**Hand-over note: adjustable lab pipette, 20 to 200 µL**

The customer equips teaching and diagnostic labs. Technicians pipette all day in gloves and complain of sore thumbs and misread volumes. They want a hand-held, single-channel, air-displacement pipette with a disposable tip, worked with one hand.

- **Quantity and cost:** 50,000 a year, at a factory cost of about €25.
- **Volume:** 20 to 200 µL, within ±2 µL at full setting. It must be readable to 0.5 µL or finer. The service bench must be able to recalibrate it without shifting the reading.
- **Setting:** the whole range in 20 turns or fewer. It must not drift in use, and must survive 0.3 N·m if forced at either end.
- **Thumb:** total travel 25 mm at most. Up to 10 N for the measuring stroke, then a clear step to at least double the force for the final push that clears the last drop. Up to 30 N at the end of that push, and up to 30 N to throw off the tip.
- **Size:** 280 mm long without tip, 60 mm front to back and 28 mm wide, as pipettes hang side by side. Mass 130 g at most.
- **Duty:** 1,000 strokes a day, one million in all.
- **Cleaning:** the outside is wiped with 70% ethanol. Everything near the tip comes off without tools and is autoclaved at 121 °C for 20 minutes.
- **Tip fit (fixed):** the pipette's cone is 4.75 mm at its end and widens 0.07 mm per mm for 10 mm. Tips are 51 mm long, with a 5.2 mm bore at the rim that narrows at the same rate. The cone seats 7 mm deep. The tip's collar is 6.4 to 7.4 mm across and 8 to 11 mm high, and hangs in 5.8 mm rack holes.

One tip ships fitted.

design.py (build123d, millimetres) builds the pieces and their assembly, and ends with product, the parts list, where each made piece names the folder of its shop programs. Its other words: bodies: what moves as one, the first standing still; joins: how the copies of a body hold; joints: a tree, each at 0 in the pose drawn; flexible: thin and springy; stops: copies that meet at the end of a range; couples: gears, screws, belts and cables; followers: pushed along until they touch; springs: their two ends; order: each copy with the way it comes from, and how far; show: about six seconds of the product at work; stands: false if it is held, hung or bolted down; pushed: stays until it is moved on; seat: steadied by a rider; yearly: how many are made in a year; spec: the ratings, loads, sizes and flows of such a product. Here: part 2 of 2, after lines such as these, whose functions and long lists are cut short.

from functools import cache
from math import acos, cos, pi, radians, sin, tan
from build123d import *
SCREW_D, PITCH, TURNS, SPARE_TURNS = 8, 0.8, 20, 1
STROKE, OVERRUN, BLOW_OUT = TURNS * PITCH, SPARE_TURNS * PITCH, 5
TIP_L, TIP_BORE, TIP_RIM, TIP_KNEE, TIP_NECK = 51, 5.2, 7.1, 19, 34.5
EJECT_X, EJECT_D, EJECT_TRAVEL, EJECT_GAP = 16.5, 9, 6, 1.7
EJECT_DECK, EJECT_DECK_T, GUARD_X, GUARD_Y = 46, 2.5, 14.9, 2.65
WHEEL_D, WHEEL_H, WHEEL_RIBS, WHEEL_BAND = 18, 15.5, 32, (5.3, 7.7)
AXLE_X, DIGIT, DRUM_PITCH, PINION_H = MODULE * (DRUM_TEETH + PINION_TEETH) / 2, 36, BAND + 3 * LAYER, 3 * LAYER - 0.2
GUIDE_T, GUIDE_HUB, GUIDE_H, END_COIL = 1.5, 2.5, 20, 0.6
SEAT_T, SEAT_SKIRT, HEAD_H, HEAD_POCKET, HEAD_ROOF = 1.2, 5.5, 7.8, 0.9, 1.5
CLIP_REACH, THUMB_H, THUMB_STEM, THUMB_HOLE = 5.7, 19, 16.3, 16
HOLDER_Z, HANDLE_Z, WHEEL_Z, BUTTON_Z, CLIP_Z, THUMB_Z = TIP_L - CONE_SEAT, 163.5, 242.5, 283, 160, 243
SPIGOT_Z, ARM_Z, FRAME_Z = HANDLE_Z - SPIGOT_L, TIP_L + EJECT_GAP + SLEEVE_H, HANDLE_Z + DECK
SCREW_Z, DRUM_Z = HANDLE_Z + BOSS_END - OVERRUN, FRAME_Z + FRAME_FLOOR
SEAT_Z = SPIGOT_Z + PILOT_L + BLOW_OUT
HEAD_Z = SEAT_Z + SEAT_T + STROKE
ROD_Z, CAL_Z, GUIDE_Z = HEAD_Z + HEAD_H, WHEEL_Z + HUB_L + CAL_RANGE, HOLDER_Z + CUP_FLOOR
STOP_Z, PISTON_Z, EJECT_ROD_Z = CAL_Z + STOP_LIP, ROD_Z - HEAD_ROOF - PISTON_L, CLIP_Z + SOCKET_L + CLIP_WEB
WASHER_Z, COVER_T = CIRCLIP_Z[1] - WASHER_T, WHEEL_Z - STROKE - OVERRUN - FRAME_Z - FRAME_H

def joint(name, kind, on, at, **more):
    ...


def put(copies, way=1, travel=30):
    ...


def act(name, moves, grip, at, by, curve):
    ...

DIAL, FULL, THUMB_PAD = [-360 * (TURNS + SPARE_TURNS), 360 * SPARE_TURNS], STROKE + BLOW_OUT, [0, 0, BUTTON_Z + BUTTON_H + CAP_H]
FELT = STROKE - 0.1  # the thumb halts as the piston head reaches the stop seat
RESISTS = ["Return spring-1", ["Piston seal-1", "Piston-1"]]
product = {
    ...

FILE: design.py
    "joints": [
        joint("volume", "screw", "frame", [0, 0, FRAME_Z], pitch=PITCH, range=DIAL, holds_by=["Friction ring-1", "Units drum-1"]),
        # The return spring lifts the plunger through the piston head; this range is that at 200 uL, and the stop seat shortens it with the volume
        joint("plunger", "slide", "volume", [0, 0, STOP_Z], range=[-FULL, 0], holds_by="hand"),
        joint("piston", "slide", "frame", [0, 0, GUIDE_Z], range=[-FULL, OVERRUN]),
        joint("seat", "slide", "frame", [0, 0, SEAT_Z], range=[-BLOW_OUT, 0]),
        *[joint(name, "hinge", "frame", [0, 0, DRUM_Z + 2 + k * DRUM_PITCH]) for k, name in enumerate(("units", "tens", "hundreds"))],
        *[joint(name, "hinge", "frame", [AXLE_X, 0, DRUM_Z + 5 + k * DRUM_PITCH]) for k, name in enumerate(("first carry", "second carry"))],
        joint("ejector", "slide", "frame", [EJECT_X, 0, HANDLE_Z + EJECT_DECK], range=[-EJECT_TRAVEL, 0]),
        joint("tip", "slide", "frame", [0, 0, TIP_L - 3], range=[-20, 0], loose=True, holds_by=["Tip-1", "Tip holder-1"]),
    ],
    "stops": [
        {"joint": "volume", "at": DIAL[0], "between": ["Thumbwheel-1", "Counter cover-1"]},
        {"joint": "volume", "at": DIAL[1], "between": ["Guide bush-1", "Handle-1"]},
        {"joint": "plunger", "at": 0, "between": ["Operating rod-1", "Stop washer-1"]},
        {"joint": "seat", "at": -BLOW_OUT, "between": ["Stop seat-1", "Tip holder-1"]},
        {"joint": "seat", "at": 0, "between": ["Stop seat-1", "Handle-1"]},
        {"joint": "ejector", "at": 0, "between": ["Stop ring-1", "Handle-1"]},
        {"joint": "ejector", "at": -EJECT_TRAVEL, "between": ["Ejector washer-1", "Handle-1"]},
    ],
    "couples": [
        {"follows": "units", "drive": "volume", "ratio": 1, "between": ["Units drum-1", "Adjusting screw-1"]},
    ],
    "followers": [
        {"joint": "piston", "between": ["Piston head-1", "Operating rod-1"], "toward": 1},
        {"joint": "seat", "between": ["Stop seat-1", "Piston head-1"], "toward": 1},
        {"joint": "first carry", "between": ["Carry pinion-1", "Units drum-1"], "pushed": True},
        {"joint": "tens", "between": ["Tens drum-1", "Carry pinion-1"], "pushed": True},
        {"joint": "second carry", "between": ["Carry pinion-2", "Tens drum-1"], "pushed": True},
        {"joint": "hundreds", "between": ["Hundreds drum-1", "Carry pinion-2"], "pushed": True},
        {"joint": "tip", "between": ["Tip-1", "Ejector sleeve-1"], "pushed": True},
    ],
    "springs": [
        {"copy": "Return spring-1", "from": ["frame", [0, 0, GUIDE_Z + GUIDE_HUB]], "to": ["piston", [0, 0, HEAD_Z + HEAD_POCKET]]},
        {"copy": "Blow-out spring-1", "from": ["frame", [0, 0, GUIDE_Z + GUIDE_T]], "to": ["seat", [0, 0, SEAT_Z - SEAT_SKIRT]]},
        {"copy": "Ejector spring-1", "from": ["frame", [EJECT_X, 0, HANDLE_Z + EJECT_DECK]], "to": ["ejector", [EJECT_X, 0, WASHER_Z]]},
    ],
    "order": [
        put("Handle"),
        {"group": "counter", "steps": [put("Counter frame"), put("Friction ring"), put("Pinion axle"), put("Units drum"), put("Carry pinion-1"),
                                       put("Tens drum"), put("Carry pinion-2"), put("Hundreds drum"), put("Counter cover")]},
        put("@counter", travel=70),
        {"group": "screw", "steps": [put("Adjusting screw"), put("Thumbwheel"), put("Blue ring", -1, 60)]},
        put("@screw", travel=80), put("Guide bush", -1, 45),
        {"group": "stop", "steps": [put("Stop washer"), put("Calibration screw")]},
        put("Operating rod", travel=85), put("Brake ring", travel=45), put("@stop", travel=45),
        {"group": "piston", "steps": [put("Piston"), put("Piston head")]},
        {"group": "piston unit", "steps": [put("Seal guide"), put("Return spring"), put("Blow-out spring", travel=50), put("Stop seat"),
                                           put("@piston", travel=60)]},
        {"group": "lower end", "steps": [put("Tip holder"), put("Piston seal"), put("@piston unit", travel=40)]},
        put("@lower end", -1, 40), put("Connecting nut", -1, 120), put("Push button"), put("Button cap"),
        {"group": "ejector", "steps": [put("Ejector arm"), put("Ejector sleeve", -1), put("Ejector head"),
                                       {**put("Ejector rod", travel=10), "from": [0, 1, 0]}, put("Stop ring-1", travel=60)]},
        put("@ejector", -1, 110), put("Ejector spring", travel=50), put("Ejector washer"), put("Stop ring-2"), put("Ejector button"),
        put("Tip", -1, 15),
    ],
    "spec": {
        "size": [52.2, 23.6, 295], "grams": 110,
        "mates": [["Tip holder-1", "tip cone 200"], ["Tip-1", "tip 200"]],
        # Only tip, holder, nut and ejector arm go in the autoclave; the rest is wiped and works at 4 to 40 C
        "wetted": ["Tip-1"], "meets": ["water", "ethanol", "autoclave"], "range_c": [4, 121],
        "work": [{"drive": "plunger", "by": "finger", "out": "piston", "travel": FULL},
                 {"drive": "ejector", "by": "finger", "out": "ejector", "travel": EJECT_TRAVEL, "newtons": 12}],
        "loads": [{"joint": "plunger", "newtons": 30}, {"joint": "ejector", "newtons": 30}, {"joint": "volume", "newton_metres": 0.3}],
        "flows": [{"of": "air", "bar": 0.05, "in": [0, 0, 0.5], "out": [0, 0, PISTON_Z - 2], "bore": 0.4}],
        "acts": [
            act("volume dial", "volume", "Thumbwheel-1", [0, -WHEEL_D / 2, WHEEL_Z + 1.5],
                [["Friction ring-1", "Units drum-1"], ["Adjusting screw-1", "Handle-1"]], [[0, 40], [-20, 32], [-360 * (TURNS - 2), 34]]),
            act("tip on", "tip", "Tip-1", [0, -3.3, TIP_L - 4], [["Tip-1", "Tip holder-1"]], [[-12, 0], [-0.6, 0], [0, 14]]),
            act("plunger first stop", "plunger", "Button cap-1", THUMB_PAD, RESISTS, [[0, 4.7], [-FELT, 7.4]]),
            act("draw up by letting the plunger rise", "plunger", "Button cap-1", THUMB_PAD, RESISTS, [[-FELT, -6.2], [0, -3.5]]),
            act("plunger blow-out", "plunger", "Button cap-1", THUMB_PAD, [*RESISTS, "Blow-out spring-1"],
                [[1 - STROKE, 7.3], [-FELT, 7.4], [-STROKE - 0.1, 18.1], [-FULL, 25.1]]),
            act("tip eject", "ejector", "Ejector button-1", [EJECT_X, 0, THUMB_Z + THUMB_H - 0.2], ["Ejector spring-1", ["Tip-1", "Tip holder-1"]],
                [[0, 4.5], [-EJECT_GAP, 5.2], [-EJECT_GAP - 0.1, 25], [-EJECT_GAP - 0.7, 5.5], [-EJECT_TRAVEL, 6.5]]),
        ],
    },
    "show": [
        {"move": {"volume": -720}, "seconds": 1.2}, {"move": {"volume": 0}, "seconds": 1},
        {"move": {"plunger": -STROKE}, "seconds": 0.7}, {"move": {"plunger": 0}, "seconds": 0.9},
        {"move": {"plunger": -STROKE}, "seconds": 0.6}, {"move": {"plunger": -FULL}, "seconds": 0.4}, {"move": {"plunger": 0}, "seconds": 0.5},
        {"move": {"ejector": -EJECT_TRAVEL}, "seconds": 1}, {"move": {"ejector": 0}, "seconds": 0.4},
    ],
}
